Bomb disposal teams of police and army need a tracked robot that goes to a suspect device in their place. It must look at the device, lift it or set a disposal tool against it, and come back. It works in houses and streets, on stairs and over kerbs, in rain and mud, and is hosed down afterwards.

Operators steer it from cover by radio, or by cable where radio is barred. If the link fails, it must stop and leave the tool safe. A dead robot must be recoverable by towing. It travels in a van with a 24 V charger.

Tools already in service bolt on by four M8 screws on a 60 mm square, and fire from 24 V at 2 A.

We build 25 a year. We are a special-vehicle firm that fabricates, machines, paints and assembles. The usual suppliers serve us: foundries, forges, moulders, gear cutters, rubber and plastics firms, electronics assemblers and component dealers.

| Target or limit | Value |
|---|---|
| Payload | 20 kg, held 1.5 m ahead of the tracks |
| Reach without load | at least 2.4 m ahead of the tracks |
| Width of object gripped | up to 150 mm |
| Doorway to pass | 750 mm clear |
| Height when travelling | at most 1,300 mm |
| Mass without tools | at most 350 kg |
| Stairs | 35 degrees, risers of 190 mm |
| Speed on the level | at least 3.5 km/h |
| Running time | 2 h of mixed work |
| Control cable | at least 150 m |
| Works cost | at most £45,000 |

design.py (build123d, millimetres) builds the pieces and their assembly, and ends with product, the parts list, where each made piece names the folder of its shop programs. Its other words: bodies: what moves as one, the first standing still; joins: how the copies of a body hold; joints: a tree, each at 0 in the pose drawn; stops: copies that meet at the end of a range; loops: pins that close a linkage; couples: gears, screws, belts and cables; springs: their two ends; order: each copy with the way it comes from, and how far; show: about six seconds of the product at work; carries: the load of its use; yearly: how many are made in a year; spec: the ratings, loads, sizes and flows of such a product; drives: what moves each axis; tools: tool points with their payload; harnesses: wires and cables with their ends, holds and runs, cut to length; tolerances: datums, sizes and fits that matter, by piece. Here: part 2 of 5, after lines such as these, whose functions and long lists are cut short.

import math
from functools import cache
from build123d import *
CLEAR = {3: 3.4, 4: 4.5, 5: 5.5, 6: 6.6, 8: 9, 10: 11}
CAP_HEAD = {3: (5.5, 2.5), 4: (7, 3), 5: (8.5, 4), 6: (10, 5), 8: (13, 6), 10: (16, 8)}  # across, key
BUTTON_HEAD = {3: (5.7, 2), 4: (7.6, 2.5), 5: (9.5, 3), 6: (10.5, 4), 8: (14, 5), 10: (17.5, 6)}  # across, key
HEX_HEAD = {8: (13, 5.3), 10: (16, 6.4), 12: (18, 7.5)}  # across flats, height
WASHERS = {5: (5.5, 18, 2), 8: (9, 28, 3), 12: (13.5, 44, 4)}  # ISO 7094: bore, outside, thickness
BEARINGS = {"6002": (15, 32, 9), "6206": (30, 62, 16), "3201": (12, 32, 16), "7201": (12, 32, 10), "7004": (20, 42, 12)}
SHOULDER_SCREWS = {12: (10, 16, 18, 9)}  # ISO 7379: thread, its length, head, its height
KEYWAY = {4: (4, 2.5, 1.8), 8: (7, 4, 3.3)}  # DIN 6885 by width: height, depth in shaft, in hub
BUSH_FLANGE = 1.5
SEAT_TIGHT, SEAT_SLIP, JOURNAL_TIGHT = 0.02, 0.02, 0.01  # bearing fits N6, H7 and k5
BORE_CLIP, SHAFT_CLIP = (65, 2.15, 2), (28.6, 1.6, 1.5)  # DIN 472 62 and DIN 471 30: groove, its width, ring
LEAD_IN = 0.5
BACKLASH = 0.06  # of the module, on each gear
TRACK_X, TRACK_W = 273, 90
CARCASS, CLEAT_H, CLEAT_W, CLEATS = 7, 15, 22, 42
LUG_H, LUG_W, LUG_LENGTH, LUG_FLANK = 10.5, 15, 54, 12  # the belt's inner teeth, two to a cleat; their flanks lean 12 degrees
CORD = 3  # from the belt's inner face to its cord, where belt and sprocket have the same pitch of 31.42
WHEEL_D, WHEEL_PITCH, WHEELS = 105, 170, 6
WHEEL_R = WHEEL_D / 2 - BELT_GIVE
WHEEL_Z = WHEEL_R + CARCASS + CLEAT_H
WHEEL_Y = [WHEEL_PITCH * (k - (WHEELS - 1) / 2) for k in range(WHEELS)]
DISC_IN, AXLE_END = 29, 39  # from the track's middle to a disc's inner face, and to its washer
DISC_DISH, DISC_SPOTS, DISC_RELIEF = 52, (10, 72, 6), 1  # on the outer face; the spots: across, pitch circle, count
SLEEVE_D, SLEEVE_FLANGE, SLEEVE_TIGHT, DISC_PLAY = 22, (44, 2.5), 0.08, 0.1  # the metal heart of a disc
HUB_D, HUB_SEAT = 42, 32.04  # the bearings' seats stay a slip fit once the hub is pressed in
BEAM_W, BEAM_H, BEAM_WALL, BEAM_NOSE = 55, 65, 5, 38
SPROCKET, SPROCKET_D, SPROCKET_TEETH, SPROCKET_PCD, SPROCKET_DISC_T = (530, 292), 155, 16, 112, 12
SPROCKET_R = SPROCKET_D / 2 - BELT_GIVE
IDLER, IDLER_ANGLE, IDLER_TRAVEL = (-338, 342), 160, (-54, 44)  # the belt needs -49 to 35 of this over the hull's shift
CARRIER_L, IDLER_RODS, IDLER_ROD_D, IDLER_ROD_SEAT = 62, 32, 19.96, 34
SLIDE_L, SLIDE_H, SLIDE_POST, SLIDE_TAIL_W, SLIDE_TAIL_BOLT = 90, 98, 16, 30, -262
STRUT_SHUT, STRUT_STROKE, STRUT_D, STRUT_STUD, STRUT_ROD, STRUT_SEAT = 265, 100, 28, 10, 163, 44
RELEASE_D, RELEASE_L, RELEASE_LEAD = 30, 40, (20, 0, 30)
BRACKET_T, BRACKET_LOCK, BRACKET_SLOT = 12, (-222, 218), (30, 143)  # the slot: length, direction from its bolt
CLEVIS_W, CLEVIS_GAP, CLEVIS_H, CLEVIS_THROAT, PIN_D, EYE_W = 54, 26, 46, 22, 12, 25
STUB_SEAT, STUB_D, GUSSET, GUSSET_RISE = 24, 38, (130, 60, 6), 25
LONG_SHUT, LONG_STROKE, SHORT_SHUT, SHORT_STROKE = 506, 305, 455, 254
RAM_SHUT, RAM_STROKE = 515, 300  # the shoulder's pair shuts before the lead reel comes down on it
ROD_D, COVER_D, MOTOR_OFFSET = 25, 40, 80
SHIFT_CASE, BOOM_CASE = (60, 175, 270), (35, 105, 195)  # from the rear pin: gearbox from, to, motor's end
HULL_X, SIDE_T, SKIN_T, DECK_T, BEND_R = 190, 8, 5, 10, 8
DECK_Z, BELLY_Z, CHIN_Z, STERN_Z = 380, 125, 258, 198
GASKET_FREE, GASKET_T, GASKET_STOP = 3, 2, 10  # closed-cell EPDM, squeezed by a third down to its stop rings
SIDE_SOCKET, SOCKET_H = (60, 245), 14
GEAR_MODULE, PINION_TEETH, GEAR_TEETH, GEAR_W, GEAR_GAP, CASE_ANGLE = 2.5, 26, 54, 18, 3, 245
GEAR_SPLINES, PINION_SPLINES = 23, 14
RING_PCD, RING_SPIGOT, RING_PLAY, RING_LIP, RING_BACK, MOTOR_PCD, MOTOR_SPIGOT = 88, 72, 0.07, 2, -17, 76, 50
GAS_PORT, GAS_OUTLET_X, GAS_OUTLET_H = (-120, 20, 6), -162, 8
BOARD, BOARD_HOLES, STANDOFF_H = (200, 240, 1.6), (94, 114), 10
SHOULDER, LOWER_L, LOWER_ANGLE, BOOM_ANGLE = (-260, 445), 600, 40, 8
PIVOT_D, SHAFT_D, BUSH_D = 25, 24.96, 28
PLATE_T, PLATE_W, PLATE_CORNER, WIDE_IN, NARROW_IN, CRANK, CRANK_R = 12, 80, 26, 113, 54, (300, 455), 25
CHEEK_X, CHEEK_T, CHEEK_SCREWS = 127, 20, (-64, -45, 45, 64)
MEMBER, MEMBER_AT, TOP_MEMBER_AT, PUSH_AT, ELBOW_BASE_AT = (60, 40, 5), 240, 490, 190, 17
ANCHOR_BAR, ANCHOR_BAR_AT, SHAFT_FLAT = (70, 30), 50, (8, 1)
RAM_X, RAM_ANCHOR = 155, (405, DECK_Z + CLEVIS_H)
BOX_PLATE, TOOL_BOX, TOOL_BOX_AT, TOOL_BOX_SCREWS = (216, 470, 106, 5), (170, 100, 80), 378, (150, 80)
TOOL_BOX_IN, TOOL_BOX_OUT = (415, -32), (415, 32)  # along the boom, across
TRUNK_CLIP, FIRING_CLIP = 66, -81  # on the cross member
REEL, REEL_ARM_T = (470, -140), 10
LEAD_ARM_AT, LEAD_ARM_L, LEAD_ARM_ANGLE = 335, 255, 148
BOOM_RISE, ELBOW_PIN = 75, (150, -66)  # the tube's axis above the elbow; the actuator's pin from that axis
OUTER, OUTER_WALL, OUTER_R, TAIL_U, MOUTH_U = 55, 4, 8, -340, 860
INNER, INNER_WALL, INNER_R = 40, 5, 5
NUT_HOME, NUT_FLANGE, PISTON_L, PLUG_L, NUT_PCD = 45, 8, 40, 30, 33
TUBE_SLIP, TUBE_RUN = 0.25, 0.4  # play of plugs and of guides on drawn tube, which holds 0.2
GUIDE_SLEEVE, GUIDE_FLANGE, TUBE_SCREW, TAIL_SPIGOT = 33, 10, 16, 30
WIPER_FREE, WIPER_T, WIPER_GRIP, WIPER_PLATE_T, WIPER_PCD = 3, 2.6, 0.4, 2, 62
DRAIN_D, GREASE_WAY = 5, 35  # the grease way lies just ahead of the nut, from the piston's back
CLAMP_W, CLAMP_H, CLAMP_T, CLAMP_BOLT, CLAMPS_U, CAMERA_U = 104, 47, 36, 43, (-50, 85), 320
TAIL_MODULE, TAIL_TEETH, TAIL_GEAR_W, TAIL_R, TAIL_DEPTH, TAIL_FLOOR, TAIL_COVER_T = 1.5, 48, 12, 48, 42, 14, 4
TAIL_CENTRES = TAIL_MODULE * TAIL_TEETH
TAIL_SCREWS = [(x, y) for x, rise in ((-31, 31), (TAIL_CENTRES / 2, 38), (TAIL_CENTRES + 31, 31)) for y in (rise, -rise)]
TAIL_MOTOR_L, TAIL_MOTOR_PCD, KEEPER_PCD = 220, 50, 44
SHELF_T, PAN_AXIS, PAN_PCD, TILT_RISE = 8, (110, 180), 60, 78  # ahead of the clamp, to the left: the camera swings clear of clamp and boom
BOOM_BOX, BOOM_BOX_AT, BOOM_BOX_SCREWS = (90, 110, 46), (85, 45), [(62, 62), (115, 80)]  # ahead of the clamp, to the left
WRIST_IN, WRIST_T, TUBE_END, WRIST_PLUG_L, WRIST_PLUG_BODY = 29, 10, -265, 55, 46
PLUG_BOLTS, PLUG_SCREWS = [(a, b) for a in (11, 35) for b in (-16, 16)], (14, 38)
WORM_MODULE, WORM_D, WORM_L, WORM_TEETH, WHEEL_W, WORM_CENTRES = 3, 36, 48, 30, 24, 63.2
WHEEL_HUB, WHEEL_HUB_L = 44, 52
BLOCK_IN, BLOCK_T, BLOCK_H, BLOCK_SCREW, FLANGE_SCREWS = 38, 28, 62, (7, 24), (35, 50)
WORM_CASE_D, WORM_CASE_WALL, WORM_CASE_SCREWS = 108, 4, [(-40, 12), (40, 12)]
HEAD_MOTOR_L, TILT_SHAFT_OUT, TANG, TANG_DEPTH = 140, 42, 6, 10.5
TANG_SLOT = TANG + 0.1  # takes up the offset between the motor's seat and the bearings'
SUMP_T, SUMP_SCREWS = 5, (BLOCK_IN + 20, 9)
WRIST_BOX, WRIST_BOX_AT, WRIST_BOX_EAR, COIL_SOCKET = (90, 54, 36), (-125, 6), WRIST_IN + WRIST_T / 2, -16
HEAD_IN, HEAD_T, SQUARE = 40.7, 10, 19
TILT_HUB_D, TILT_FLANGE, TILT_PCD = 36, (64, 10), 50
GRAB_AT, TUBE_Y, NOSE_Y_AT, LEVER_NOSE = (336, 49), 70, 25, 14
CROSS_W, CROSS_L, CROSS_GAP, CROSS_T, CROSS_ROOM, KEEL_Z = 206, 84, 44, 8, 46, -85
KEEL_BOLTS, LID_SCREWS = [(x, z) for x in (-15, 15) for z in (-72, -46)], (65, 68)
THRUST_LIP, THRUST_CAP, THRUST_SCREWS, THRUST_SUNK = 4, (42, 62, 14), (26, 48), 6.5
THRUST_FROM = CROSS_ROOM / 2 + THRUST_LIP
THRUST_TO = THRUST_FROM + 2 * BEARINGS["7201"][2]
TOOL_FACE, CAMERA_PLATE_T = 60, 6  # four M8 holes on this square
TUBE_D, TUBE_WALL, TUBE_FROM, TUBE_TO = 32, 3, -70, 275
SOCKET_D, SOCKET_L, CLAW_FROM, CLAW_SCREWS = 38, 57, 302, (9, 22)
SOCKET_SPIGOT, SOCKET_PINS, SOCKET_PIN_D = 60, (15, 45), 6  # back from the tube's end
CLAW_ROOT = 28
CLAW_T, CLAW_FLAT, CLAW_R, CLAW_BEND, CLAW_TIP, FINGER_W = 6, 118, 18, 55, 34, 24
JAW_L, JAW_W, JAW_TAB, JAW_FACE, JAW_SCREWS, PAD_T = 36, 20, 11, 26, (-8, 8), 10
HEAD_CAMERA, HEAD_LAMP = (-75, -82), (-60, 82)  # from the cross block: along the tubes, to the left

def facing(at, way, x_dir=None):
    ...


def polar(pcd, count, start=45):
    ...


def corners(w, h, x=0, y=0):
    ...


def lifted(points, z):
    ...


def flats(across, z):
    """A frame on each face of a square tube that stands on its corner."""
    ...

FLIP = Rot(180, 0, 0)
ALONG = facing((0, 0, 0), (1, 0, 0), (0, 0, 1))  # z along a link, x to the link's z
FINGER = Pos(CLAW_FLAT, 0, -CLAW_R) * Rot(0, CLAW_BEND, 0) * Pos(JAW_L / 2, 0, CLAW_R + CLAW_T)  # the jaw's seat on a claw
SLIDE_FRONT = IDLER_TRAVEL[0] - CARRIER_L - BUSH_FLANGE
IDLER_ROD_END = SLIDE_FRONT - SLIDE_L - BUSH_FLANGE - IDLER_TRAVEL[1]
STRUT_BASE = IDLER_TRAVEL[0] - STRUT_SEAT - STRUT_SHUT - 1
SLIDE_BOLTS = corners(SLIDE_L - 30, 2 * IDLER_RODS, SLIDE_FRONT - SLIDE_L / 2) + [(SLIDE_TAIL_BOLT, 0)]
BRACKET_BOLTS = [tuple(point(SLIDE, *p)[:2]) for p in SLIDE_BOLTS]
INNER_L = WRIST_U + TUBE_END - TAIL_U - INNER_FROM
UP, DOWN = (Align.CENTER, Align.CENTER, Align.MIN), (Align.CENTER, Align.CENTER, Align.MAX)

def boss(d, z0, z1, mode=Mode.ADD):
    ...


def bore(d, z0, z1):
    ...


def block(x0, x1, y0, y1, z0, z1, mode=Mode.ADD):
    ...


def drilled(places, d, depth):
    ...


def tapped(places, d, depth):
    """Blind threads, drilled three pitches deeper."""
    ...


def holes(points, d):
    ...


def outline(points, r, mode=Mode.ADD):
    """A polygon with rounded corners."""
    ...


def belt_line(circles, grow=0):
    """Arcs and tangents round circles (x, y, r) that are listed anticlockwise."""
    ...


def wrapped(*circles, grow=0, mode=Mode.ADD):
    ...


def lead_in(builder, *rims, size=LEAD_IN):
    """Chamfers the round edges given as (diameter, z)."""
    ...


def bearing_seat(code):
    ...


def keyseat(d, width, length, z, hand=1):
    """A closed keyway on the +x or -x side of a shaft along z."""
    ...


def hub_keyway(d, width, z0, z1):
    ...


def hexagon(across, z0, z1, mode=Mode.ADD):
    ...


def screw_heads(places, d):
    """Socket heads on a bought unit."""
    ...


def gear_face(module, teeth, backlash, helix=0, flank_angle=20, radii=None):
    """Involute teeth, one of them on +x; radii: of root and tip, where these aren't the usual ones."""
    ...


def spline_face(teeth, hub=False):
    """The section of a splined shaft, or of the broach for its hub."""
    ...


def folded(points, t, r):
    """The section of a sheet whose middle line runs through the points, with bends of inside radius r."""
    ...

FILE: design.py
def make_wheel_hub():
    half = BEAM_W / 2
    with BuildPart() as hub:
        boss(HUB_D + 0.06, -half, half)
        bore(28, -half, half)
        drilled([Pos(0, 0, half), FLIP * Pos(0, 0, half)], HUB_SEAT, BEARINGS["6002"][2])
        lead_in(hub, *[(d, z) for d in (HUB_D + 0.06, HUB_SEAT) for z in (-half, half)])
    return hub.part


def make_wheel_axle():
    """It ends short of the washers, so that the end bolts clamp sleeves and bearings against its shoulders."""
    d, width, end = BEARINGS["6002"][0] + JOURNAL_TIGHT, BEARINGS["6002"][2], AXLE_END - 0.5
    with BuildPart() as axle:
        boss(d, -end, end)
        boss(19, width - BEAM_W / 2, BEAM_W / 2 - width)
        lead_in(axle, (d, -end), (d, end))
        tapped([Pos(0, 0, end), FLIP * Pos(0, 0, end)], 8, 16)
    return axle.part


def make_wheel_sleeve():
    """Takes the end bolt's clamp from washer to bearing; the disc is pressed on, and its flange keeps the disc square."""
    flange, t = SLEEVE_FLANGE
    with BuildPart() as sleeve:
        boss(20, BEAM_W / 2, DISC_IN)
        boss(flange, DISC_IN, DISC_IN + t)
        boss(SLEEVE_D + SLEEVE_TIGHT, DISC_IN, AXLE_END)
        bore(15.05, 0, AXLE_END)
        lead_in(sleeve, (15.05, BEAM_W / 2), (SLEEVE_D + SLEEVE_TIGHT, AXLE_END))
    return sleeve.part


def make_wheel_disc():
    face, (flange, t), (spot, pcd, count) = TRACK_W / 2, SLEEVE_FLANGE, DISC_SPOTS
    with BuildPart() as disc:
        boss(WHEEL_D, DISC_IN, face)
        bore(flange + 1, DISC_IN, DISC_IN + t)
        bore(SLEEVE_D, DISC_IN, face)
        bore(32, AXLE_END - DISC_PLAY, face)
        bore(DISC_DISH, face - DISC_RELIEF, face)
        lead_in(disc, (WHEEL_D, DISC_IN), (WHEEL_D, face), size=2)
        lead_in(disc, (SLEEVE_D, DISC_IN + t), (32, face - DISC_RELIEF))
        drilled(lifted(polar(pcd, count, 0), face), spot, DISC_RELIEF)
    return disc.part


def make_idler_bracket():
    """Spreads the slide's load over the hull's side."""
    with BuildPart() as plate:
        with BuildSketch():
            outline([(-315, 255), (-235, 195), (-85, 195), (-66, 228), (-66, 262), (-205, 364), (-300, 364)], 10)
            with Locations(Pos(*BRACKET_LOCK) * Rot(0, 0, BRACKET_SLOT[1]) * Pos(BRACKET_SLOT[0] / 2, 0)):
                SlotCenterToCenter(BRACKET_SLOT[0], BRACKET_T, mode=Mode.SUBTRACT)
            holes(BRACKET_BOLTS, CLEAR[10])
        extrude(amount=BRACKET_T)
    return plate.part


def make_idler_slide():
    """Guides the carrier's two rods; the gas spring lies between them and bears on the post."""
    foot, top, rear, waist = HULL_X + BRACKET_T - TRACK_X, 22, SLIDE_FRONT - SLIDE_L, SLIDE_TAIL_BOLT - 8
    with BuildPart() as slide:
        with BuildSketch(Plane.XY.offset(foot)) as plan:
            outline([(x, k * y / 2) for k in (1, -1) for x, y in ((SLIDE_FRONT, SLIDE_H), (rear, SLIDE_H), (waist, SLIDE_TAIL_W), (STRUT_BASE - SLIDE_POST, SLIDE_TAIL_W))[::k]], 0)
            fillet([v for v in plan.vertices() if abs(v.X - waist) > 0.1], 2)
            fillet([v for v in plan.vertices() if abs(v.X - waist) < 0.1], 30)
        extrude(amount=top - foot)
        block(STRUT_BASE, rear, -SLIDE_H, SLIDE_H, -22, top, Mode.SUBTRACT)
        drilled([facing((SLIDE_FRONT, k * IDLER_RODS, 0), (1, 0, 0)) for k in (-1, 1)], 23, SLIDE_L)
        drilled([facing((SLIDE_FRONT, 0, 0), (1, 0, 0))], STRUT_D + 2, SLIDE_L)
        drilled([facing((STRUT_BASE, 0, 0), (1, 0, 0))], 10, SLIDE_POST)
        tapped([p * FLIP for p in lifted(SLIDE_BOLTS, foot)], 10, 23)
    return slide.part


def make_idler_carrier():
    half, wide = CLEVIS_W / 2, IDLER_RODS + 9
    with BuildPart() as carrier:
        with BuildSketch():
            wrapped((0, 0, 28), (-24, wide, 6), (6 - CARRIER_L, wide, 6), (6 - CARRIER_L, -wide, 6), (-24, -wide, 6))
            holes([(0, 0)], HUB_D)
        extrude(amount=half, both=True)
        drilled([facing((-CARRIER_L, k * IDLER_RODS, 0), (-1, 0, 0)) for k in (-1, 1)], IDLER_ROD_D - 0.05, IDLER_ROD_SEAT)
        drilled([facing((-CARRIER_L, 0, 0), (-1, 0, 0))], STRUT_D + 2, CARRIER_L - STRUT_SEAT)  # the gas spring's end lies sunk
        tapped([facing((-STRUT_SEAT, 0, 0), (-1, 0, 0))], 10, STRUT_STUD + 3)
        lead_in(carrier, (HUB_D, half))
    return carrier.part


def make_idler_rod():
    length = IDLER_ROD_SEAT - CARRIER_L - IDLER_ROD_END
    with BuildPart() as rod:
        boss(IDLER_ROD_D, -length, 0)
        lead_in(rod, (IDLER_ROD_D, -length), (IDLER_ROD_D, 0), size=1)
        tapped([Pos()], 8, 16)
    return rod.part


# ================================================================ made pieces: lower boom
PLATE_LINE = [(-PLATE_W / 2, PLATE_T / 2), (CRANK[0], PLATE_T / 2),
              (CRANK[1], PLATE_T / 2 + NARROW_IN - WIDE_IN), (LOWER_L + PLATE_W / 2, PLATE_T / 2 + NARROW_IN - WIDE_IN)]
PLATE_SHAFTS = [(0, PLATE_LINE[0][1]), (PUSH_AT, PLATE_LINE[0][1]), (LOWER_L, PLATE_LINE[-1][1])]


def make_shoulder_cheek():
    foot = DECK_Z - SHOULDER[1]
    with BuildPart() as cheek:
        with BuildSketch() as profile:
            Circle(30)
            outline([(-76, foot), (76, foot), (76, foot + 20), (30, foot + 20), (30, 0), (-30, 0), (-30, foot + 20), (-76, foot + 20)], 0)
            fillet([v for v in profile.vertices() if abs(abs(v.X) - 30) < 0.1 and v.Y < -1], 6.5)
            holes([(0, 0)], BUSH_D)
        extrude(amount=CHEEK_T)
        lead_in(cheek, (BUSH_D, 0), (BUSH_D, CHEEK_T))
        drilled([facing((y, foot + 20, CHEEK_T / 2), (0, 1, 0)) for y in CHEEK_SCREWS], CLEAR[10], 20)
    return cheek.part


def make_boom_plate():
    with BuildPart() as plate:
        extrude(Plane.XZ * folded(PLATE_LINE, PLATE_T, CRANK_R), PLATE_W, both=True)
        with BuildSketch():
            with Locations((LOWER_L / 2, 0)):
                RectangleRounded(LOWER_L + 56, PLATE_W, PLATE_CORNER)
            holes([(a, 0) for a, _ in PLATE_SHAFTS], PIVOT_D)
        extrude(amount=WIDE_IN, both=True, mode=Mode.INTERSECT)
        drilled([facing((a, PLATE_W / 2, z), (0, 1, 0)) for a, z in PLATE_SHAFTS], 6, PLATE_W / 2)  # set screws
    return plate.part


def cross_member(half, *vents):
    w, h, wall = MEMBER
    with BuildPart() as member:
        with BuildSketch():
            Rectangle(w, h)
            Rectangle(w - 2 * wall, h - 2 * wall, mode=Mode.SUBTRACT)
        extrude(amount=half, both=True)
        drilled([facing((0, k * h / 2, z), (0, k, 0)) for k, z in vents], 5, wall)  # vents the weld
    return member.part


def make_cross_member():
    return cross_member(WIDE_IN, (1, TRUNK_CLIP), (-1, FIRING_CLIP))  # its vents are tapped for cable clips


def make_anchor_bar():
    """Solid, for the elbow actuator's thrust."""
    with BuildPart() as bar:
        Box(*ANCHOR_BAR, 2 * WIDE_IN)
    return bar.part


def make_top_member():
    return cross_member(NARROW_IN, (1, 0))


def make_box_plate():
    start, end, width, t = BOX_PLATE
    with BuildPart() as plate:
        with BuildSketch():
            with Locations(((start + end) / 2, 0)):
                RectangleRounded(end - start, width, 6)
            holes(corners(*TOOL_BOX_SCREWS, TOOL_BOX_AT), CLEAR[6])
            holes([TOOL_BOX_IN, TOOL_BOX_OUT], 28)
        extrude(amount=t)
    return plate.part


def make_reel_arm():
    with BuildPart() as arm:
        with BuildSketch():
            wrapped((MEMBER_AT + 12, 0, 30), (*REEL, 24))
            holes([REEL], CLEAR[10])
        extrude(amount=REEL_ARM_T)
    return arm.part


def pivot_shaft(half, plate_in, pinned=False):
    """Set screws on two sunk flats turn it with the boom; end washers, or the actuators' eyes, keep it in."""
    ends, middle, (width, depth) = (Pos(), FLIP), plate_in + PLATE_T / 2, SHAFT_FLAT
    with BuildPart() as shaft:
        boss(SHAFT_D, -half, half)
        lead_in(shaft, (SHAFT_D, -half), (SHAFT_D, half), size=1)
        with Locations(*ends):
            block(-PIVOT_D, PIVOT_D, PIVOT_D / 2 - depth, PIVOT_D, middle - width / 2, middle + width / 2, Mode.SUBTRACT)
        if pinned:
            drilled([end * Pos(0, 0, half) for end in ends], PIN_D, STUB_SEAT)
            tapped([end * Pos(0, 0, half - STUB_SEAT) for end in ends], 10, 20)
        else:
            tapped([end * Pos(0, 0, half) for end in ends], 12, 25)
    return shaft.part


SHOULDER_END, ELBOW_END = CHEEK_X + CHEEK_T + 1, NARROW_IN + PLATE_T + 1


def make_shoulder_shaft():
    return pivot_shaft(SHOULDER_END, WIDE_IN)


def make_push_shaft():
    return pivot_shaft(RAM_X - CLEVIS_GAP / 2, WIDE_IN, pinned=True)


def make_elbow_shaft():
    return pivot_shaft(ELBOW_END, NARROW_IN)


def make_lead_collar():
    """A slit collar on the elbow actuator's tube."""
    with BuildPart() as collar:
        with BuildSketch():
            with Locations((5, -7)):
                RectangleRounded(66, 70, 6)
            holes([(0, 0)], COVER_D)
            with Locations((0, -32)):
                Rectangle(6, 30, mode=Mode.SUBTRACT)
        extrude(amount=12, both=True)
        drilled([facing((-28, -31, 0), (-1, 0, 0))], CLEAR[6], 28)
        drilled([facing((38, -31, 0), (1, 0, 0))], 6, 38)
        tapped([facing((38, y, 0), (1, 0, 0)) for y in (-15, 15)], 6, 11)
    return collar.part


LEAD_ARM_TIP = polar(2 * LEAD_ARM_L, 1, LEAD_ARM_ANGLE)[0]


def make_lead_arm():
    with BuildPart() as arm:
        with BuildSketch():
            wrapped((0, -15, 12), (0, 15, 14), (*LEAD_ARM_TIP, 14))
            holes([(0, -15), (0, 15)], CLEAR[6])
            holes([LEAD_ARM_TIP], 12)  # M12 x 1.5
        extrude(amount=8)
    return arm.part


# ================================================================ made pieces: upper boom
def make_cradle():
    u, v = ELBOW_PIN
    rear, waist = CLAMPS_U[0] - CLAMP_T / 2, CLAMPS_U[1] + CLAMP_T / 2
    with BuildPart() as cradle:
        with BuildSketch():
            wrapped((rear + 3, -CLAMP_H - 3, 3), (rear + 6, -CLAMP_H - 22, 6), (0, -BOOM_RISE, 26), (u, v, 18), (u, -CLAMP_H - 3, 3))
            holes([(0, -BOOM_RISE)], BUSH_D)
        extrude(amount=CLAMP_W / 2, both=True)
        for k in (-1, 1):
            block(waist, u + 30, -110, 0, k * CLEVIS_W / 2, k * CLAMP_W, Mode.SUBTRACT)
        block(u - 55, u + 30, -110, 0, -CLEVIS_GAP / 2, CLEVIS_GAP / 2, Mode.SUBTRACT)
        drilled([facing((u - 55, 0, 0), (0, 1, 0))], CLEVIS_GAP, 110)
        with Locations(ELBOW_PIN):
            bore(PIN_D, 0, CLEVIS_W / 2)
            bore(10, -CLEVIS_W / 2, 0)
        lead_in(cradle, (BUSH_D, CLAMP_W / 2), (BUSH_D, -CLAMP_W / 2))
        tapped([facing((a, -CLAMP_H, k * CLAMP_BOLT), (0, 1, 0)) for a in CLAMPS_U for k in (-1, 1)], 8, 19)
    return cradle.part


def make_vee_clamp():
    """Half of a clamp round the boom, whose axis is z."""
    corner = OUTER / math.sqrt(2)
    with BuildPart() as clamp:
        with BuildSketch() as profile:
            outline([(-CLAMP_W / 2, 6), (6 - corner, 6), (0, corner), (corner - 6, 6), (CLAMP_W / 2, 6), (CLAMP_W / 2, CLAMP_H), (-CLAMP_W / 2, CLAMP_H)], 0)
            fillet([v for v in profile.vertices() if abs(v.X) < 0.1], 6.5)
            fillet(profile.vertices().group_by(Axis.Y)[-1], 2)
        extrude(amount=CLAMP_T / 2, both=True)
        drilled([facing((k * CLAMP_BOLT, CLAMP_H, 0), (0, 1, 0)) for k in (-1, 1)], CLEAR[8], CLAMP_H)
        tapped([facing((k * CLAMP_W / 2, 30, 11), (k, 0, 0)) for k in (-1, 1)], 5, 10)  # for cable clips
    return clamp.part


def diamond(across, r, mode=Mode.ADD):
    if r:
        RectangleRounded(across, across, r, rotation=45, mode=mode)
    else:
        Rectangle(across, across, rotation=45, mode=mode)


GREASE_FLAT, NIPPLE_AT = 2, NUT_HOME + NUT_FLANGE + GREASE_WAY  # on the upper left; drawn in, the piston's grease way meets the nipple


def square_tube(across, wall, r, length, clear, threaded=(), sunk=(), drains=(), nipples=()):
    """Built square to the axes; it stands on its corner in the robot."""
    turn, keel = Rot(0, 0, 45), (across / 2 - r) * math.sqrt(2) + r
    with BuildPart() as tube:
        with BuildSketch(Plane(turn)):
            diamond(across, r)
            diamond(across - 2 * wall, r - wall, Mode.SUBTRACT)
        extrude(amount=length)
        drilled([turn * p for z in clear for p in flats(across, z)], CLEAR[5], wall)
        for z in threaded:
            drilled([turn * p for p in flats(across, z)], 4, wall)
        for z in sunk:
            with Locations(*[turn * p for p in flats(across, z)]):
                CounterSinkHole(CLEAR[5] / 2, 5.68, wall, 90)
        for z in drains:
            drilled([turn * facing((0, keel, z), (0, 1, 0))], DRAIN_D, r)
        for z in nipples:
            drilled([turn * flats(across, z)[GREASE_FLAT]], 6, wall)  # M6
    return tube.part


def make_outer_tube():
    length = MOUTH_U - TAIL_U
    drains = (TAIL_SPIGOT + DRAIN_D / 2, length - GUIDE_SLEEVE - DRAIN_D / 2)  # in the lowest corner, for boom up and boom down
    return square_tube(OUTER, OUTER_WALL, OUTER_R, length, [TUBE_SCREW], threaded=[length - TUBE_SCREW], drains=drains, nipples=[NIPPLE_AT])


def make_inner_tube():
    return square_tube(INNER, INNER_WALL, INNER_R, INNER_L, [INNER_L - z for z in PLUG_SCREWS], sunk=[TUBE_SCREW])


def make_mouth_guide():
    with BuildPart() as guide:
        with BuildSketch():
            diamond(OUTER - 2 * OUTER_WALL - TUBE_SLIP, OUTER_R - OUTER_WALL)
        extrude(amount=GUIDE_SLEEVE)
        with BuildSketch():
            diamond(OUTER, OUTER_R)
        extrude(amount=-GUIDE_FLANGE)
        with BuildSketch():
            diamond(INNER + TUBE_RUN, INNER_R)
        extrude(amount=GUIDE_SLEEVE, both=True, mode=Mode.SUBTRACT)
        drilled(flats(OUTER, TUBE_SCREW), 4.2, 10)
        tapped([p * FLIP for p in lifted(polar(WIPER_PCD, 4, 0), -GUIDE_FLANGE)], 3, 7)
    return guide.part


def mouth_frame(opening, t):
    with BuildPart() as frame:
        with BuildSketch():
            diamond(OUTER + 2, OUTER_R)
            diamond(opening, INNER_R + (opening - INNER) / 2, Mode.SUBTRACT)
            holes(polar(WIPER_PCD, 4, 0), CLEAR[3])
        extrude(amount=t)
    return frame.part


def make_mouth_wiper():
    """Its lip grips the inner tube, and strips water and grit off it."""
    return mouth_frame(INNER - WIPER_GRIP, WIPER_FREE)


def make_wiper_plate():
    return mouth_frame(INNER + 3, WIPER_PLATE_T)


def make_piston():
    """Carries the nut, and guides the inner tube's rear end."""
    plug = INNER - 2 * INNER_WALL - TUBE_SLIP
    with BuildPart() as piston:
        with BuildSketch():
            diamond(OUTER - 2 * OUTER_WALL - TUBE_RUN, OUTER_R - OUTER_WALL + 1)
        extrude(amount=PISTON_L)
        with BuildSketch():
            diamond(plug, 2)
        extrude(amount=PISTON_L + PLUG_L)
        bore(17, 0, PISTON_L + PLUG_L)
        bore(22, 0, 32)
        lead_in(piston, (22, 0))
        tapped([p * FLIP for p in lifted(polar(NUT_PCD, 4, 0), 0)], 5, 11)
        drilled(flats(plug, PISTON_L + TUBE_SCREW), 5, plug / 2)
        drilled([flats(OUTER, GREASE_WAY)[GREASE_FLAT]], 4, OUTER / 2)
    return piston.part


def make_tail_housing():
    spigot = OUTER - 2 * OUTER_WALL - TUBE_SLIP
    seat, width = bearing_seat("3201")
    with BuildPart() as housing:
        with BuildSketch():
            with Locations((TAIL_CENTRES / 2, 0)):
                SlotCenterToCenter(TAIL_CENTRES, 2 * TAIL_R)
        extrude(amount=-TAIL_DEPTH)
        with BuildSketch():
            diamond(spigot, OUTER_R - OUTER_WALL + 1)
        extrude(amount=TAIL_SPIGOT)
        with Locations((0, 0), (TAIL_CENTRES, 0)):
            bore(78, -TAIL_DEPTH, -TAIL_FLOOR)
        bore(seat, -TAIL_FLOOR, width - TAIL_FLOOR)
        bore(25, 0, TAIL_SPIGOT)
        with Locations((TAIL_CENTRES, 0)):
            bore(seat, -TAIL_FLOOR, 0)
            drilled(lifted(polar(TAIL_MOTOR_PCD, 4), 0), CLEAR[5], TAIL_FLOOR)
        lead_in(housing, (seat, -TAIL_FLOOR), (seat, 0))
        tapped([p * FLIP for p in lifted(TAIL_SCREWS, -TAIL_DEPTH)], 4, 10)
        tapped([p * FLIP for p in lifted(polar(KEEPER_PCD, 3, 60), -TAIL_FLOOR)], 4, 8.5)
        drilled(flats(spigot, TUBE_SCREW), 5, spigot / 2)
    return housing.part


def make_tail_cover():
    with BuildPart() as cover:
        with BuildSketch():
            with Locations((TAIL_CENTRES / 2, 0)):
                SlotCenterToCenter(TAIL_CENTRES, 2 * TAIL_R + 2)
            holes(TAIL_SCREWS, CLEAR[4])
        extrude(amount=TAIL_COVER_T)
    return cover.part


def make_bearing_keeper():
    with BuildPart() as keeper:
        with BuildSketch():
            Circle(28)
            holes([(0, 0)], 27)
            holes(polar(KEEPER_PCD, 3, 60), CLEAR[4])
        extrude(amount=3)
    return keeper.part


def make_tail_gear():
    d, hub = 12, 18
    with BuildPart() as gear:
        extrude(gear_face(TAIL_MODULE, TAIL_TEETH, BACKLASH * TAIL_MODULE), TAIL_GEAR_W, dir=(0, 0, 1))
        boss(hub, 0, hub)
        bore(d, 0, hub)
        lead_in(gear, (d, 0), (d, hub))
        hub_keyway(d, 4, 0, hub)
    return gear.part


def make_camera_shelf():
    u, v = PAN_AXIS
    with BuildPart() as shelf:
        with BuildSketch():
            outline([(-20, -54), (20, -54), (135, -10), (u + 42, v - 42), (u + 42, v + 42), (u - 42, v + 42), (-20, 70)], 8)
            holes([(0, CLAMP_BOLT), (0, -CLAMP_BOLT)], CLEAR[8])
            holes([(u + x, v + y) for x, y in polar(PAN_PCD, 4)] + BOOM_BOX_SCREWS, CLEAR[6])
        extrude(amount=-SHELF_T)
    return shelf.part


# ================================================================ made pieces: wrist
def make_wrist_plug():
    plug = INNER - 2 * INNER_WALL - TUBE_SLIP
    with BuildPart() as part:
        with BuildSketch():
            RectangleRounded(2 * WRIST_IN, 60, 3)
        extrude(amount=WRIST_PLUG_BODY)
        with BuildSketch():
            diamond(plug, 2)
        extrude(amount=-WRIST_PLUG_L)
        tapped([facing((k * WRIST_IN, b, a), (k, 0, 0)) for a, b in PLUG_BOLTS for k in (-1, 1)], 8, 18)
        tapped([p for z in PLUG_SCREWS for p in flats(plug, -z)], 5, 8.5)
    return part.part


WRIST_BOLTS = [(TUBE_END + a, b) for a, b in PLUG_BOLTS]
GEAR_BOLTS = corners(2 * (BLOCK_IN + BLOCK_SCREW[0]), 2 * BLOCK_SCREW[1], 0, -WORM_CENTRES) + [(x, -y) for x, y in WORM_CASE_SCREWS]


def wrist_plate(outside):
    low, front, (middle, seat) = -WORM_CENTRES - BLOCK_H / 2, BLOCK_IN + BLOCK_T, WRIST_BOX_AT
    with BuildPart() as plate:
        with BuildSketch():
            outline([(TUBE_END, -38), (-80, -38), (-front, low), (front, low), (front, -25), (25, 31), (-40, 31),
                     (middle + 55, seat), (middle - 55, seat), (-212, 31), (TUBE_END, 31)], 6)
            holes([(0, 0)], BUSH_D)
            holes(WRIST_BOLTS, CLEAR[8])
        extrude(amount=WRIST_T)
        with Locations(*[p * (Pos(0, 0, WRIST_T) if outside > 0 else FLIP) for p in lifted(GEAR_BOLTS, 0)]):
            CounterSinkHole(CLEAR[6] / 2, 6.8, WRIST_T, 90)
        tapped([facing((middle + k * WRIST_BOX_EAR, seat, WRIST_T / 2), (0, 1, 0)) for k in (-1, 1)], 4, 9)
    return plate.part


def make_right_wrist_plate():
    return wrist_plate(1)


def make_left_wrist_plate():
    return wrist_plate(-1)


def make_worm_block():
    """z runs along the worm from the block's inner face."""
    seat, width = bearing_seat("7004")
    with BuildPart() as part:
        with BuildSketch():
            RectangleRounded(2 * WRIST_IN, BLOCK_H, 1)
            holes([(0, 0)], 32)
        extrude(amount=BLOCK_T)
        bore(seat, 0, width)
        lead_in(part, (seat, 0), (32, BLOCK_T))
        tapped(lifted(corners(*FLANGE_SCREWS), BLOCK_T), 5, 11)
        tapped([facing((k * WRIST_IN, j * BLOCK_SCREW[1], BLOCK_SCREW[0]), (k, 0, 0)) for k in (-1, 1) for j in (-1, 1)], 6, 12)
        tapped([facing((k * SUMP_SCREWS[1], -BLOCK_H / 2, SUMP_SCREWS[0] - BLOCK_IN), (0, -1, 0)) for k in (-1, 1)], 4, 8.5)
    return part.part


def make_worm_cap():
    with BuildPart() as cap:
        with BuildSketch():
            RectangleRounded(2 * WRIST_IN - 1, BLOCK_H - 1, 3)
            holes(corners(*FLANGE_SCREWS), CLEAR[5])
        extrude(amount=3)
    return cap.part


def make_sump_plate():
    """Closes the gear under the worm, which runs in its grease."""
    with BuildPart() as plate:
        with BuildSketch():
            RectangleRounded(2 * (BLOCK_IN + BLOCK_T), 2 * (WRIST_IN + WRIST_T), 5)
            holes(corners(2 * SUMP_SCREWS[0], 2 * SUMP_SCREWS[1]), CLEAR[4])
        extrude(amount=SUMP_T)
    return plate.part


def make_worm_case():
    """One of two halves that keep the grease round the wheel; the flat faces the worm's blocks."""
    with BuildPart() as case:
        boss(WORM_CASE_D, 0, WRIST_IN)
        block(-WORM_CASE_D, WORM_CASE_D, WORM_CENTRES - BLOCK_H / 2 - 0.1, WORM_CASE_D, 0, WRIST_IN, Mode.SUBTRACT)
        bore(WORM_CASE_D - 2 * WORM_CASE_WALL, 0, WHEEL_W / 2 + 1)
        bore(WHEEL_HUB + 2, 0, WRIST_IN)
        drilled(lifted(WORM_CASE_SCREWS, WRIST_IN), 6, WRIST_IN)
    return case.part


def make_wheel_spacer():
    return ring(PIVOT_D + 0.1, 38, WRIST_IN - WHEEL_HUB_L / 2 - 0.2)


TILT_END = HEAD_IN + HEAD_T + TILT_FLANGE[1]
TILT_SCREWS, TILT_DOWELS = polar(TILT_PCD, 4), polar(TILT_PCD, 2, 90)


def make_tilt_shaft():
    end = TILT_END - 0.5
    with BuildPart() as shaft:
        boss(SHAFT_D, -end, end)
        lead_in(shaft, (SHAFT_D, -end), (SHAFT_D, end))
        with BuildSketch(Plane.XY.offset(HEAD_IN), Plane.XY.offset(-end)):
            Circle(PIVOT_D)
            Rectangle(SQUARE - 0.04, SQUARE - 0.04, mode=Mode.SUBTRACT)
        extrude(amount=end - HEAD_IN, mode=Mode.SUBTRACT)
        for hand in (1, -1):
            keyseat(PIVOT_D, 8, 50, 0, hand)
        tapped([Pos(0, 0, end), FLIP * Pos(0, 0, end)], 8, 16)
    return shaft.part

def make_tilt_hub():
    """Takes the shaft's square in steel, and drives the cheek by screws and dowels; its flange lies on z = 0."""
    d, t = TILT_FLANGE
    with BuildPart() as hub:
        boss(TILT_HUB_D - 0.04, -HEAD_T, 0)
        boss(d, 0, t)
        bore(SQUARE + 0.5, -HEAD_T, t)
        lead_in(hub, (TILT_HUB_D - 0.04, -HEAD_T), (d, t))
        block(-SQUARE / 2, SQUARE / 2, -SQUARE / 2, SQUARE / 2, -HEAD_T, t, Mode.SUBTRACT)
        drilled(lifted(TILT_SCREWS, t), CLEAR[6], t)
        drilled(lifted(TILT_DOWELS, t), 5.02, t)
    return hub.part


# ================================================================ made pieces: head and grab
CHEEK_BOLTS = [(GRAB_AT[0] + x, GRAB_AT[1] + z) for x, z in KEEL_BOLTS]
HEAD_CLIP, THRUST_SEAT = (156, 9), BEARINGS["7201"][1] + SEAT_SLIP
CAMERA_PLATE_SCREWS = corners(30, 2 * HEAD_IN + HEAD_T, -75)  # in the cheeks' lower edges, from the cross block's middle


def make_head_cheek():
    end, floor, keel = GRAB_AT[0] + CROSS_L / 2, GRAB_AT[1] - CROSS_GAP / 2 - CROSS_T - 0.5, GRAB_AT[1] + KEEL_Z + 0.5
    with BuildPart() as cheek:
        with BuildSketch():
            outline([(-34, -18), (-15, keel), (end, keel), (end, floor), (258, floor), (231, 67), (80, 67), (-15, 38), (-34, 18)], 8)
            holes([(0, 0)], TILT_HUB_D)
            holes(TILT_SCREWS, 6)
            holes(TILT_DOWELS, 5)
            with Locations((214, -3)):
                SlotOverall(56, 30, mode=Mode.SUBTRACT)  # cable way
            holes(CHEEK_BOLTS, CLEAR[8])
            holes([HEAD_CLIP], 5)
        extrude(amount=HEAD_T)
        tapped([facing((GRAB_AT[0] + x, keel, HEAD_T / 2), (0, -1, 0)) for x, y in CAMERA_PLATE_SCREWS if y > 0], 5, 12)
    return cheek.part


def make_cross_block():
    """x along the tubes, y to the left; the screw lies on the x axis."""
    half, floor = CROSS_GAP / 2, -CROSS_GAP / 2 - CROSS_T
    rear, front = facing((-CROSS_L / 2, 0, 0), (-1, 0, 0)), Pos(THRUST_TO, 0) * ALONG
    with BuildPart() as part:
        with BuildSketch(Plane.XY.offset(floor)):
            RectangleRounded(CROSS_L - 24, CROSS_W, 12)
            holes([(0, TUBE_Y), (0, -TUBE_Y)], PIN_D)
        extrude(amount=CROSS_T)
        block(-CROSS_L / 2, CROSS_L / 2, -HEAD_IN, HEAD_IN, KEEL_Z, half)
        block(0, THRUST_TO, -HEAD_IN, HEAD_IN, floor, half)
        fillet([e for e in part.edges().filter_by(Axis.Z) if abs(e.length - CROSS_T) < 0.01 and abs(abs(e.center().Y) - HEAD_IN) < 0.01], 10.5)
        block(-CROSS_ROOM / 2, CROSS_ROOM / 2, -HEAD_IN, HEAD_IN, -half, half, Mode.SUBTRACT)
        drilled([rear], 32 - SEAT_TIGHT, CROSS_L / 2)
        drilled([front], 26, THRUST_TO)
        with Locations(front):
            CounterSinkHole(THRUST_SEAT / 2, THRUST_SEAT / 2 + LEAD_IN, THRUST_TO - THRUST_FROM, 90)
        tapped([front * Pos(*p) for p in corners(*THRUST_SCREWS)], 6, 14.5)
        tapped([facing((-CROSS_L / 2, y, z), (-1, 0, 0)) for z, y in corners(*FLANGE_SCREWS)], 5, 11)
        tapped([facing((x, k * HEAD_IN, z), (0, k, 0)) for x, z in KEEL_BOLTS for k in (-1, 1)], 8, 18)
        tapped([p * FLIP for p in lifted(corners(TOOL_FACE, TOOL_FACE), KEEL_Z)], 8, 17)  # the tool face
        tapped(lifted(corners(*LID_SCREWS), half), 6, 13.5)
    return part.part


def make_cross_lid():
    with BuildPart() as lid:
        with BuildSketch():
            RectangleRounded(CROSS_L - 24, CROSS_W, 12)
            RectangleRounded(CROSS_L - 1, 2 * HEAD_IN, 5)
            holes([(0, TUBE_Y), (0, -TUBE_Y)], PIN_D)
            holes(corners(*LID_SCREWS), CLEAR[6])
        extrude(amount=CROSS_T)
    return lid.part


def make_thrust_cap():
    """Holds the screw's two bearings against the cross block's lip: 8.9 kN in closing, as the lip does in opening."""
    w, h, t = THRUST_CAP
    with BuildPart() as cap:
        with BuildSketch():
            RectangleRounded(w, h, 7)
        extrude(amount=t)
        bore(26, 0, 10)
        with Locations(*lifted(corners(*THRUST_SCREWS), t)):
            CounterBoreHole(CLEAR[6] / 2, 5.5, THRUST_SUNK, t)
    return cap.part


def make_grab_screw():
    half = CROSS_ROOM / 2
    rear, end = 5 - CROSS_L / 2, THRUST_TO - 0.5
    with BuildPart() as screw:
        boss(20, rear, -half)
        boss(13, -half, 5 - half)
        boss(16, 5 - half, THRUST_FROM)  # M16
        boss(12 + JOURNAL_TIGHT, THRUST_FROM, end)
        lead_in(screw, (20, rear), (12 + JOURNAL_TIGHT, end))
        tapped([Pos(0, 0, end)], 8, 18)
        block(-12, 12, -TANG_SLOT / 2, TANG_SLOT / 2, rear, rear + TANG_DEPTH, Mode.SUBTRACT)
    return screw.part


def make_crosshead():
    with BuildPart() as nut:
        with BuildSketch():
            RectangleRounded(30, 62, 1.5)
            with Locations((0, NOSE_Y_AT + 8), (0, -NOSE_Y_AT - 8)):
                SlotCenterToCenter(22, LEVER_NOSE + 0.1, rotation=90, mode=Mode.SUBTRACT)
        extrude(amount=CROSS_GAP / 2 - 0.1, both=True)
        drilled([facing((15, 0, 0), (1, 0, 0))], 16, 30)  # M16
    return nut.part


def make_grab_lever():
    reach = TUBE_Y - NOSE_Y_AT
    with BuildPart() as lever:
        with BuildSketch() as profile:
            RectangleRounded(46, 44, 3)
            wrapped((0, 0, 13), (0, -reach, 4.5))
            with Locations((0, -reach)):
                Circle(LEVER_NOSE / 2)
            fillet([v for v in profile.vertices() if abs(v.X) < 15 and 1 - reach < v.Y < -21], 6.5)
            holes([(0, 0)], PIN_D + 0.03)
        extrude(amount=CROSS_GAP / 2 - 0.2, both=True)
        drilled([facing((23, 0, 0), (1, 0, 0))], TUBE_D + 0.15, 46)
    return lever.part


def make_grab_tube():
    with BuildPart() as tube:
        with BuildSketch(Plane.YZ.offset(TUBE_FROM)):
            Circle(TUBE_D / 2)
            Circle(TUBE_D / 2 - TUBE_WALL, mode=Mode.SUBTRACT)
        extrude(amount=TUBE_TO - TUBE_FROM)
        bore(PIN_D + 0.5, -TUBE_D, TUBE_D)
        with Locations(*[(TUBE_TO - x, 0) for x in SOCKET_PINS]):
            bore(SOCKET_PIN_D, -TUBE_D, TUBE_D)
    return tube.part


def make_claw_socket():
    """z along the tube, in which the spigot is bonded and pinned; the claw lies in the channel, which looks toward +x and takes the grip's moment."""
    spigot = TUBE_D - 2 * TUBE_WALL - TUBE_SLIP
    with BuildPart() as socket:
        boss(SOCKET_D, 0, SOCKET_L)
        boss(spigot, -SOCKET_SPIGOT, 0)
        lead_in(socket, (SOCKET_D, 0), (SOCKET_D, SOCKET_L), (spigot, -SOCKET_SPIGOT))
        with BuildSketch(Plane((-CLAW_T / 2, 0, SOCKET_L), (0, 0, 1), (1, 0, 0))):
            RectangleRounded(2 * (TUBE_TO + SOCKET_L - CLAW_FROM) + 1, CLAW_ROOT + 0.3, 4.5)
        extrude(amount=25, mode=Mode.SUBTRACT)
        drilled([facing((spigot / 2, 0, -z), (1, 0, 0)) for z in SOCKET_PINS], SOCKET_PIN_D, spigot)
        drilled([facing((-CLAW_T / 2, 0, CLAW_FROM - TUBE_TO + x), (1, 0, 0)) for x in CLAW_SCREWS], 6, 20)
    return socket.part


def claw_flat(hand, end):
    """The forked tip as cut: two prongs that bow out and meet again in the finger; hand is the inward side."""
    half = CLAW_ROOT / 2
    with BuildSketch() as flat:
        outline([(x, hand * y) for x, y in ((0, -half), (33, -half), (76, -25), (113, 0), (end, 0), (end, FINGER_W), (113, FINGER_W), (76, 49), (33, half), (0, half))], 0)
        fillet([v for v in flat.vertices() if v.X < 100], 5)
        outline([(x, hand * y) for x, y in ((35, -5), (74, -16), (111, 12), (76, 39), (35, 5))], 4, Mode.SUBTRACT)
        holes([(x, 0) for x in CLAW_SCREWS], CLEAR[6])
    return flat.sketch


def claw(hand):
    with BuildPart() as part:
        extrude(claw_flat(hand, CLAW_FLAT), CLAW_T)
        hinge = Axis((CLAW_FLAT, 0, -CLAW_R), (0, 1, 0))
        root = part.faces().sort_by(Axis.X)[-1]
        revolve(root, hinge, CLAW_BEND)
        extrude(root.rotate(hinge, CLAW_BEND), CLAW_TIP)
        drilled([FINGER * Pos(x, hand * FINGER_W / 2) for x in JAW_SCREWS], CLEAR[5], CLAW_T)
    return part.part


def make_left_claw():
    return claw(-1)


def make_right_claw():
    return claw(1)


def make_jaw():
    """Lies on a claw's finger with z = 0, and faces the other jaw at +y."""
    edge, low = FINGER_W / 2, JAW_TAB - JAW_W
    with BuildPart() as jaw:
        with BuildSketch(Plane.YZ) as profile:
            outline([(-edge, 0), (edge + 5, 0), (edge + 5, low), (JAW_FACE, low), (JAW_FACE, JAW_TAB), (6 - edge, JAW_TAB), (-edge, JAW_TAB - 6)], 0)
            fillet([v for v in profile.vertices() if abs(v.Y) < 0.1 and v.X > 0], 4.5)
        extrude(amount=JAW_L / 2, both=True)
        drilled(lifted([(x, 0) for x in JAW_SCREWS], JAW_TAB), 5, JAW_TAB)
    return jaw.part


def make_jaw_pad():
    """Ribbed rubber, with a vee that centres pipes."""
    half = ((JAW_L / 2, 0), (JAW_L / 2, PAD_T), (15, PAD_T), (13, PAD_T - 2), (11, PAD_T), (8, PAD_T), (1, PAD_T - 4))
    with BuildPart() as pad:
        with BuildSketch():
            outline([(k * x, y) for k in (1, -1) for x, y in half[::k]], 0.6)
        extrude(amount=JAW_W)
    return pad.part


def make_camera_plate():
    """Hangs under the head's cheeks, and leaves the tool face free."""
    with BuildPart() as plate:
        with BuildSketch():
            outline([(-15, 62), (-15, HEAD_LAMP[1] + 18), (-100, HEAD_LAMP[1] + 18), (-100, HEAD_CAMERA[1] - 18), (-50, HEAD_CAMERA[1] - 18), (-50, 62)], 8)
            holes(CAMERA_PLATE_SCREWS, CLEAR[5])
            holes([(x + k * 12, y) for x, y in (HEAD_CAMERA, HEAD_LAMP) for k in (-1, 1)], 6.8)  # for 1/4-20 screws
        extrude(amount=-CAMERA_PLATE_T)
    return plate.part


# ================================================================ standard parts
def shank(d, length):
    boss(d, 0.5 - length, 0)
    with Locations((0, 0, -length)):
        Cone(d / 2 - 0.5, d / 2, 0.5, align=UP)


@cache
def make_cap_screw(d, length):
    head, key = CAP_HEAD[d]
    with BuildPart() as screw:
        shank(d, length)
        boss(head, 0, d)
        hexagon(key, d / 2, d, Mode.SUBTRACT)
    return screw.part


@cache
def make_button_screw(d, length):
    head, key = BUTTON_HEAD[round(d)]
    with BuildPart() as screw:
        shank(d, length)
        boss(head, 0, 0.55 * d)
        lead_in(screw, (head, 0.55 * d), size=0.35 * d)
        hexagon(key, 0.15 * d, d, Mode.SUBTRACT)
    return screw.part


@cache
def make_sunk_screw(d, length):
    with BuildPart() as screw:
        shank(d, length)
        Cone(d / 2, 1.12 * d, 0.62 * d, align=DOWN)
        hexagon(BUTTON_HEAD[d][1], -0.4 * d, 0, Mode.SUBTRACT)
    return screw.part


@cache
def make_hex_bolt(d, length):
    with BuildPart() as bolt:
        shank(d, length)
        hexagon(HEX_HEAD[d][0], 0, HEX_HEAD[d][1])
    return bolt.part


@cache
def make_set_screw(d, length):
    with BuildPart() as screw:
        shank(d, length)
        hexagon(d / 2, -d / 2, 0, Mode.SUBTRACT)
    return screw.part


@cache
def make_shoulder_screw(d, length):
    thread, reach, head, height = SHOULDER_SCREWS[d]
    with BuildPart() as screw:
        shank(thread, reach)
        boss(d - 0.03, 0, length)
        boss(head, length, length + height)
        hexagon(d / 2, length + height / 2, length + height, Mode.SUBTRACT)
    return screw.part


@cache
def make_lock_nut(d):
    with BuildPart() as nut:
        hexagon(HEX_HEAD[d][0], 0, 0.85 * d)
        boss(HEX_HEAD[d][0] - 1, 0, 1.15 * d)
        bore(d, 0, 2 * d)
    return nut.part


def make_thin_nut(d):
    with BuildPart() as nut:
        hexagon(HEX_HEAD[d][0], 0, d / 2)
        bore(d, 0, d)
    return nut.part


def ring(inside, outside, width):
    with BuildPart() as part:
        boss(outside, 0, width)
        bore(inside, 0, width)
    return part.part


@cache
def make_washer(d):
    return ring(*WASHERS[d])


@cache
def make_inner_ring(code, balls=0):
    d, outside, width = BEARINGS[code]
    with BuildPart() as inner:
        boss(d + 0.32 * (outside - d), 0, width)
        if balls:
            boss((d + outside) / 2 + balls, (width - balls) / 2, (width + balls) / 2)
        bore(d, 0, width)
    return inner.part


@cache
def make_outer_ring(code, balls=0):
    """balls: the width of their row, where it has to keep a floating ring in place."""
    d, outside, width = BEARINGS[code]
    with BuildPart() as outer:
        boss(outside, 0, width)
        bore(d + 0.32 * (outside - d) + 0.1, 0, width)
        if balls:
            bore((d + outside) / 2 + balls + 0.1, (width - balls) / 2 - 0.03, (width + balls) / 2 + 0.03)
    return outer.part


def circlip(outer, inner, lugs, t):
    """outer, inner: radius and offset of its edges; lugs: their radius, and the place and size of the holes for the pliers."""
    r, (x, y), d = lugs
    with BuildPart() as clip:
        with BuildSketch():
            with Locations((0, outer[1])):
                Circle(outer[0])
            holes([(0, inner[1])], 2 * inner[0])
            Rectangle(2 * x, 2 * outer[0], align=(Align.CENTER, Align.MAX), mode=Mode.SUBTRACT)
            with Locations((x, y), (-x, y)):
                Circle(r)
                Circle(d / 2, mode=Mode.SUBTRACT)
        extrude(amount=t)
    return clip.part


def make_bore_circlip():
    groove, _, t = BORE_CLIP
    return circlip((groove / 2, 0), (28.1, -1.1), (3, (7, -27.5), 2.5), t)


def make_shaft_circlip():
    groove, _, t = SHAFT_CLIP
    return circlip((17.1, 0.7), (groove / 2, 0), (2.2, (4.2, -16.5), 2), t)


def make_flange_bolt():
    with BuildPart() as bolt:
        shank(8, 16)
        boss(18, 0, 1.8)
        hexagon(HEX_HEAD[8][0], 0, 8.1)
    return bolt.part


def make_grease_nipple():
    with BuildPart() as nipple:
        shank(6, 3.9)
        boss(12, 0, 1.6)  # its washer
        hexagon(7, 1.6, 4.6)
        boss(4.9, 4.6, 8)
        boss(6.5, 8, 12)
        lead_in(nipple, (6.5, 12), size=1.5)
        bore(2, -4, 12)
    return nipple.part


def make_gasket_stop():
    return ring(5.3, GASKET_STOP, GASKET_T)


def make_vent():
    with BuildPart() as vent:
        boss(16, -10, 0)
        hexagon(20, 0, 4)
        boss(19, 4, 9)
    return vent.part


def make_gas_outlet():
    with BuildPart() as outlet:
        shank(10, 6)
        hexagon(14, 0, GAS_OUTLET_H)
        bore(4, -6, GAS_OUTLET_H)
    return outlet.part


def make_shaft_seal():
    return ring(40, 52, 7)


@cache
def make_bush(d, length):
    """Flanged composite bush; the flange lies on z = 0."""
    with BuildPart() as bush:
        boss(d + 10, 0, BUSH_FLANGE)
        boss(d + 3, BUSH_FLANGE - length, 0)
        bore(d + 0.04, -length, length)
    return bush.part


@cache
def make_key(width, length):
    """Its origin lies on the crown of a shaft along z."""
    height, depth, _ = KEYWAY[width]
    with BuildPart() as key:
        with BuildSketch(Plane((-depth, 0, 0), (0, 0, 1), (1, 0, 0))):
            SlotOverall(length, width)
        extrude(amount=height)
    return key.part


@cache
def make_dowel(d, length):
    with BuildPart() as pin:
        boss(d, 0, length)
        lead_in(pin, (d, 0), (d, length))
    return pin.part


def make_standoff():
    with BuildPart() as standoff:
        shank(3, 6)
        hexagon(5.5, 0, STANDOFF_H)
        bore(3, STANDOFF_H - 7.5, STANDOFF_H)
    return standoff.part


def make_towing_eye():
    with BuildPart() as eye:
        shank(10, 17)
        boss(25, 0, 8)
        with Locations(Pos(0, 0, 22.5) * Rot(0, 90, 0)):
            Torus(17.5, 5)
    return eye.part


def make_clamp_lever():
    with BuildPart() as lever:
        shank(8, 110)
        boss(14, 0, 7)
        boss(18, 7, 31)
        with BuildSketch(Plane.XZ):
            wrapped((0, 22, 7), (60, 41, 4))
        extrude(amount=5, both=True)
    return lever.part


@cache
def make_gland(d, cable):
    with BuildPart() as gland:
        boss(d, -8, 0)
        hexagon(d + 4, 0, 4)
        boss(d, 4, 8)
        hexagon(d + 3, 8, 18)
        boss(d + 2, 18, GLAND_H)
        lead_in(gland, (d + 2, GLAND_H), size=3)
        bore(cable, -8, GLAND_H)
    return gland.part


def socket_foot(d, flange):
    boss(d, -8, 0)
    boss(flange, 0, 2)
    hexagon(d + 2, 2, 6)


def make_socket(d, flange, nose):
    """A round socket that screws into a wall from outside."""
    with BuildPart() as socket:
        socket_foot(d, flange)
        boss(nose, 6, SOCKET_H)
        bore(nose - 4, SOCKET_H - 0.5, SOCKET_H)
    return socket.part


BOOM_MOUTH = (0, -28, 24)


def make_boom_socket():
    """Its head is turned to look ahead, so that the plug lies under the shoulder and the trunk loops round the shaft."""
    with BuildPart() as socket:
        socket_foot(25, 33)
        block(-13, 13, -13, 13, 6, BOOM_MOUTH[2] + 13)
        fillet(socket.edges().group_by(Axis.Z)[-1].sort_by(Axis.Y)[-1], 20)
        with Locations(facing(BOOM_MOUTH, (0, -1, 0))):
            boss(23, -16, 0)
            bore(19, -0.5, 0)
    return socket.part


def clip_centre(d):
    return -d / 2 - 8, 0, d / 2 + 2.3


@cache
def make_cable_clip(d):
    with BuildPart() as clip:
        block(clip_centre(d)[0], 6, -6, 6, 0, CLIP_TAB)
        with Locations(Pos(clip_centre(d)) * Rot(90, 0, 0)):
            boss(d + 4.4, -7, 7)
            bore(d, -7, 7)
        bore(5.3, 0, CLIP_TAB)
    return clip.part


def make_tube_plug():
    with BuildPart() as insert:
        boss(TUBE_D, 0, 4)
        boss(TUBE_D - 2 * TUBE_WALL + 0.06, -12, 0)
        bore(TUBE_D - 2 * TUBE_WALL - 5, -12, 0)
        lead_in(insert, (TUBE_D, 4), size=2)
    return insert.part


def make_tie_mount():
    with BuildPart() as mount:
        block(-12, 12, -12, 12, 0, 1.5)
        block(-3, 3, -6, 6, 0, MOUNT_H)
        block(-3, 3, -2.8, 2.8, 1.5, 3.5, Mode.SUBTRACT)
    return mount.part


GLAND_H, CLIP_TAB, MOUNT_H = 23, 1.8, 5

# ================================================================ bought units
TRACK_WHEELS = [(*SPROCKET, SPROCKET_R), (*IDLER, WHEEL_R), (WHEEL_Y[0], WHEEL_Z, WHEEL_R), (WHEEL_Y[-1], WHEEL_Z, WHEEL_R)]
SPROCKET_TURN = math.degrees(math.atan2(*tuple(belt_line(TRACK_WHEELS)[0] @ 0.5 - Vector(SPROCKET))[1::-1]))


def track_stations(count):
    """Places on the belt's inner face, at even steps of its cord from the middle of the sprocket's wrap; y points inward."""
    edges = belt_line(TRACK_WHEELS, CORD)
    total, stations = sum(e.length for e in edges), []
    for k in range(count):
        run = (edges[0].length / 2 + total * k / count) % total
        for edge in edges:
            if 0 <= run < edge.length:
                stations.append(facing(edge @ (run / edge.length), (0, 0, 1), edge % (run / edge.length)) * Pos(0, CORD))
            run -= edge.length
    return stations


def make_track():
    lug = [(LUG_W / 2 - y * math.tan(math.radians(LUG_FLANK)), y) for y in (-2, LUG_H - 2)] + [(3.5, LUG_H)]
    with BuildPart() as track:
        with BuildSketch(Plane.XY.offset(-TRACK_W / 2)):
            wrapped(*TRACK_WHEELS, grow=CARCASS)
            with Locations(*track_stations(CLEATS)):
                outline([(k * x, y) for k in (1, -1) for x, y in ((CLEAT_W / 2 + 1, -3), (8, 3 - CARCASS - CLEAT_H), (4, -CARCASS - CLEAT_H))[::k]], 0)
            wrapped(*TRACK_WHEELS, mode=Mode.SUBTRACT)
        extrude(amount=TRACK_W)
        with BuildSketch(Plane.XY.offset(-LUG_LENGTH / 2)):
            with Locations(*track_stations(2 * CLEATS)):
                outline([(k * x, y) for k in (1, -1) for x, y in lug[::k]], 0)
        extrude(amount=LUG_LENGTH)
    return track.part


def actuator(shut, stroke, case, turn):
    """Ball screw actuator: the rear pin lies on z and the rod points to +x; turn sets the motor's side."""
    start, end, motor_end = case
    with BuildPart() as body:
        with BuildSketch():
            wrapped((0, 0, 13), (start, 0, 17))
            holes([(0, 0)], PIN_D + 0.05)
        extrude(amount=EYE_W / 2, both=True)
        along = Rot(turn, 0, 0) * ALONG
        with BuildSketch(Plane(along).offset(start)):
            with Locations((44.5, 0)):
                RectangleRounded(135, 62, 14)
        extrude(amount=end - start)
        with BuildSketch(Plane(along).offset((start + end) / 2)):  # the gearbox's joint
            with Locations((45.5, 0)):
                RectangleRounded(137, 66, 14)
        extrude(amount=3, both=True)
        with Locations(along):
            boss(COVER_D + 4, end, end + 14)
            boss(COVER_D, end, shut - 36)
            boss(COVER_D - 2, shut - 36, shut - 22)
            bore(31, shut - stroke - 51, shut - 31)
            bore(ROD_D + 0.1, shut - 31, shut)
            with Locations((MOTOR_OFFSET, 0)):
                boss(56, end, motor_end)
                boss(59, motor_end - 16, motor_end - 2)
                boss(14, motor_end, motor_end + 10)
        screw_heads([along * p * FLIP for p in lifted(corners(111, 38, 44.5), start)], 8)
        screw_heads([along * Pos(MOTOR_OFFSET, y, motor_end) for y in (-20, 20)], 7)
    return body.part


def actuator_rod(shut, stroke):
    """Drawn in; its nut meets the tube's ends."""
    with BuildPart() as rod:
        with Locations(ALONG):
            boss(30.8, shut - stroke - 51, shut - stroke - 31)
            boss(ROD_D, shut - stroke - 31, shut - 14)
            boss(20, shut - 14, shut)
        with Locations((shut, 0)):
            boss(22, -EYE_W / 2, EYE_W / 2)
            bore(PIN_D + 0.05, -ROD_D, ROD_D)
    return rod.part


def make_shift_actuator():
    return actuator(LONG_SHUT, LONG_STROKE, SHIFT_CASE, -90)


def make_shoulder_actuator():
    return actuator(RAM_SHUT, RAM_STROKE, BOOM_CASE, 0)


def make_elbow_actuator():
    return actuator(SHORT_SHUT, SHORT_STROKE, BOOM_CASE, 0)


def make_shift_rod():
    return actuator_rod(LONG_SHUT, LONG_STROKE)


def make_shoulder_rod():
    return actuator_rod(RAM_SHUT, RAM_STROKE)


def make_elbow_rod():
    return actuator_rod(SHORT_SHUT, SHORT_STROKE)


def make_tension_strut():
    """Locking gas spring along z, with an M10 stud at each end; the valve's pin lies in the rod's stud."""
    mouth = STRUT_SHUT - 3
    with BuildPart() as strut:
        shank(10, STRUT_STUD)
        boss(STRUT_D, 0, mouth)
        bore(14.1, STRUT_SHUT - STRUT_ROD, mouth)
    return strut.part


def make_tension_rod():
    with BuildPart() as rod:
        shank(10, SLIDE_POST + STRUT_STUD)
        boss(14, 0, STRUT_ROD)
    return rod.part


def make_strut_release():
    with BuildPart() as release:
        hexagon(24, 0, 6)
        boss(RELEASE_D, 6, RELEASE_L)
        with Locations(facing(RELEASE_LEAD, (1, 0, 0))):
            boss(10, -8, 0)
        bore(10, 0, STRUT_STUD + 3)
    return release.part


TRACTION_AXIS, TRACTION_LEAD = -60, 110  # the motor's axis behind the flange; its cable ahead of the output


def make_traction_motor():
    """Its flange lies on z = 0; motor and brake run along +x."""
    with BuildPart() as motor:
        with BuildSketch():
            wrapped((0, 0, 47), (54, -44, 6), (54, 44, 6))
        extrude(amount=-116)
        boss(MOTOR_SPIGOT - 0.04, 0, 6)
        with Locations(Pos(0, 0, TRACTION_AXIS) * ALONG):
            boss(98, 60, 245)
            boss(87, 245, 290)  # brake
        with Locations(Pos(TRACTION_LEAD, 0, TRACTION_AXIS) * Rot(90, 0, 0)):
            boss(24, -56, 56)  # brush caps with the cable outlet
        bore(20.1, -40, 6)
        drilled(lifted(polar(MOTOR_PCD, 4, CASE_ANGLE + 45) + polar(MOTOR_PCD, 4, 45 - CASE_ANGLE), 0), 8, 20)
    return motor.part


def make_traction_shaft():
    seat = SIDE_T + GEAR_GAP
    with BuildPart() as shaft:
        boss(20, -40, seat)
        boss(28, 6.2, seat)
        extrude(Pos(0, 0, seat) * spline_face(PINION_SPLINES), GEAR_W - 0.5, dir=(0, 0, 1))
        bore(8, seat, seat + GEAR_W)
    return shaft.part


def make_telescope_motor():
    with BuildPart() as motor:
        boss(68, 0, TAIL_MOTOR_L)
        boss(71, 0, 60)
        boss(71, TAIL_MOTOR_L - 22, TAIL_MOTOR_L - 2)
        for z in (14, 40):  # band clips
            boss(72, z, z + 9)
            block(-8, 8, -42, -30, z, z + 9)
        screw_heads(lifted(polar(52, 4), TAIL_MOTOR_L), 7)
        boss(16, TAIL_MOTOR_L, TAIL_MOTOR_L + 10)
        boss(31.96, -4, 0)
        bore(15.1, -4, 20)
        drilled([p * FLIP for p in lifted(polar(TAIL_MOTOR_PCD, 4), 0)], 5, 13)
    return motor.part
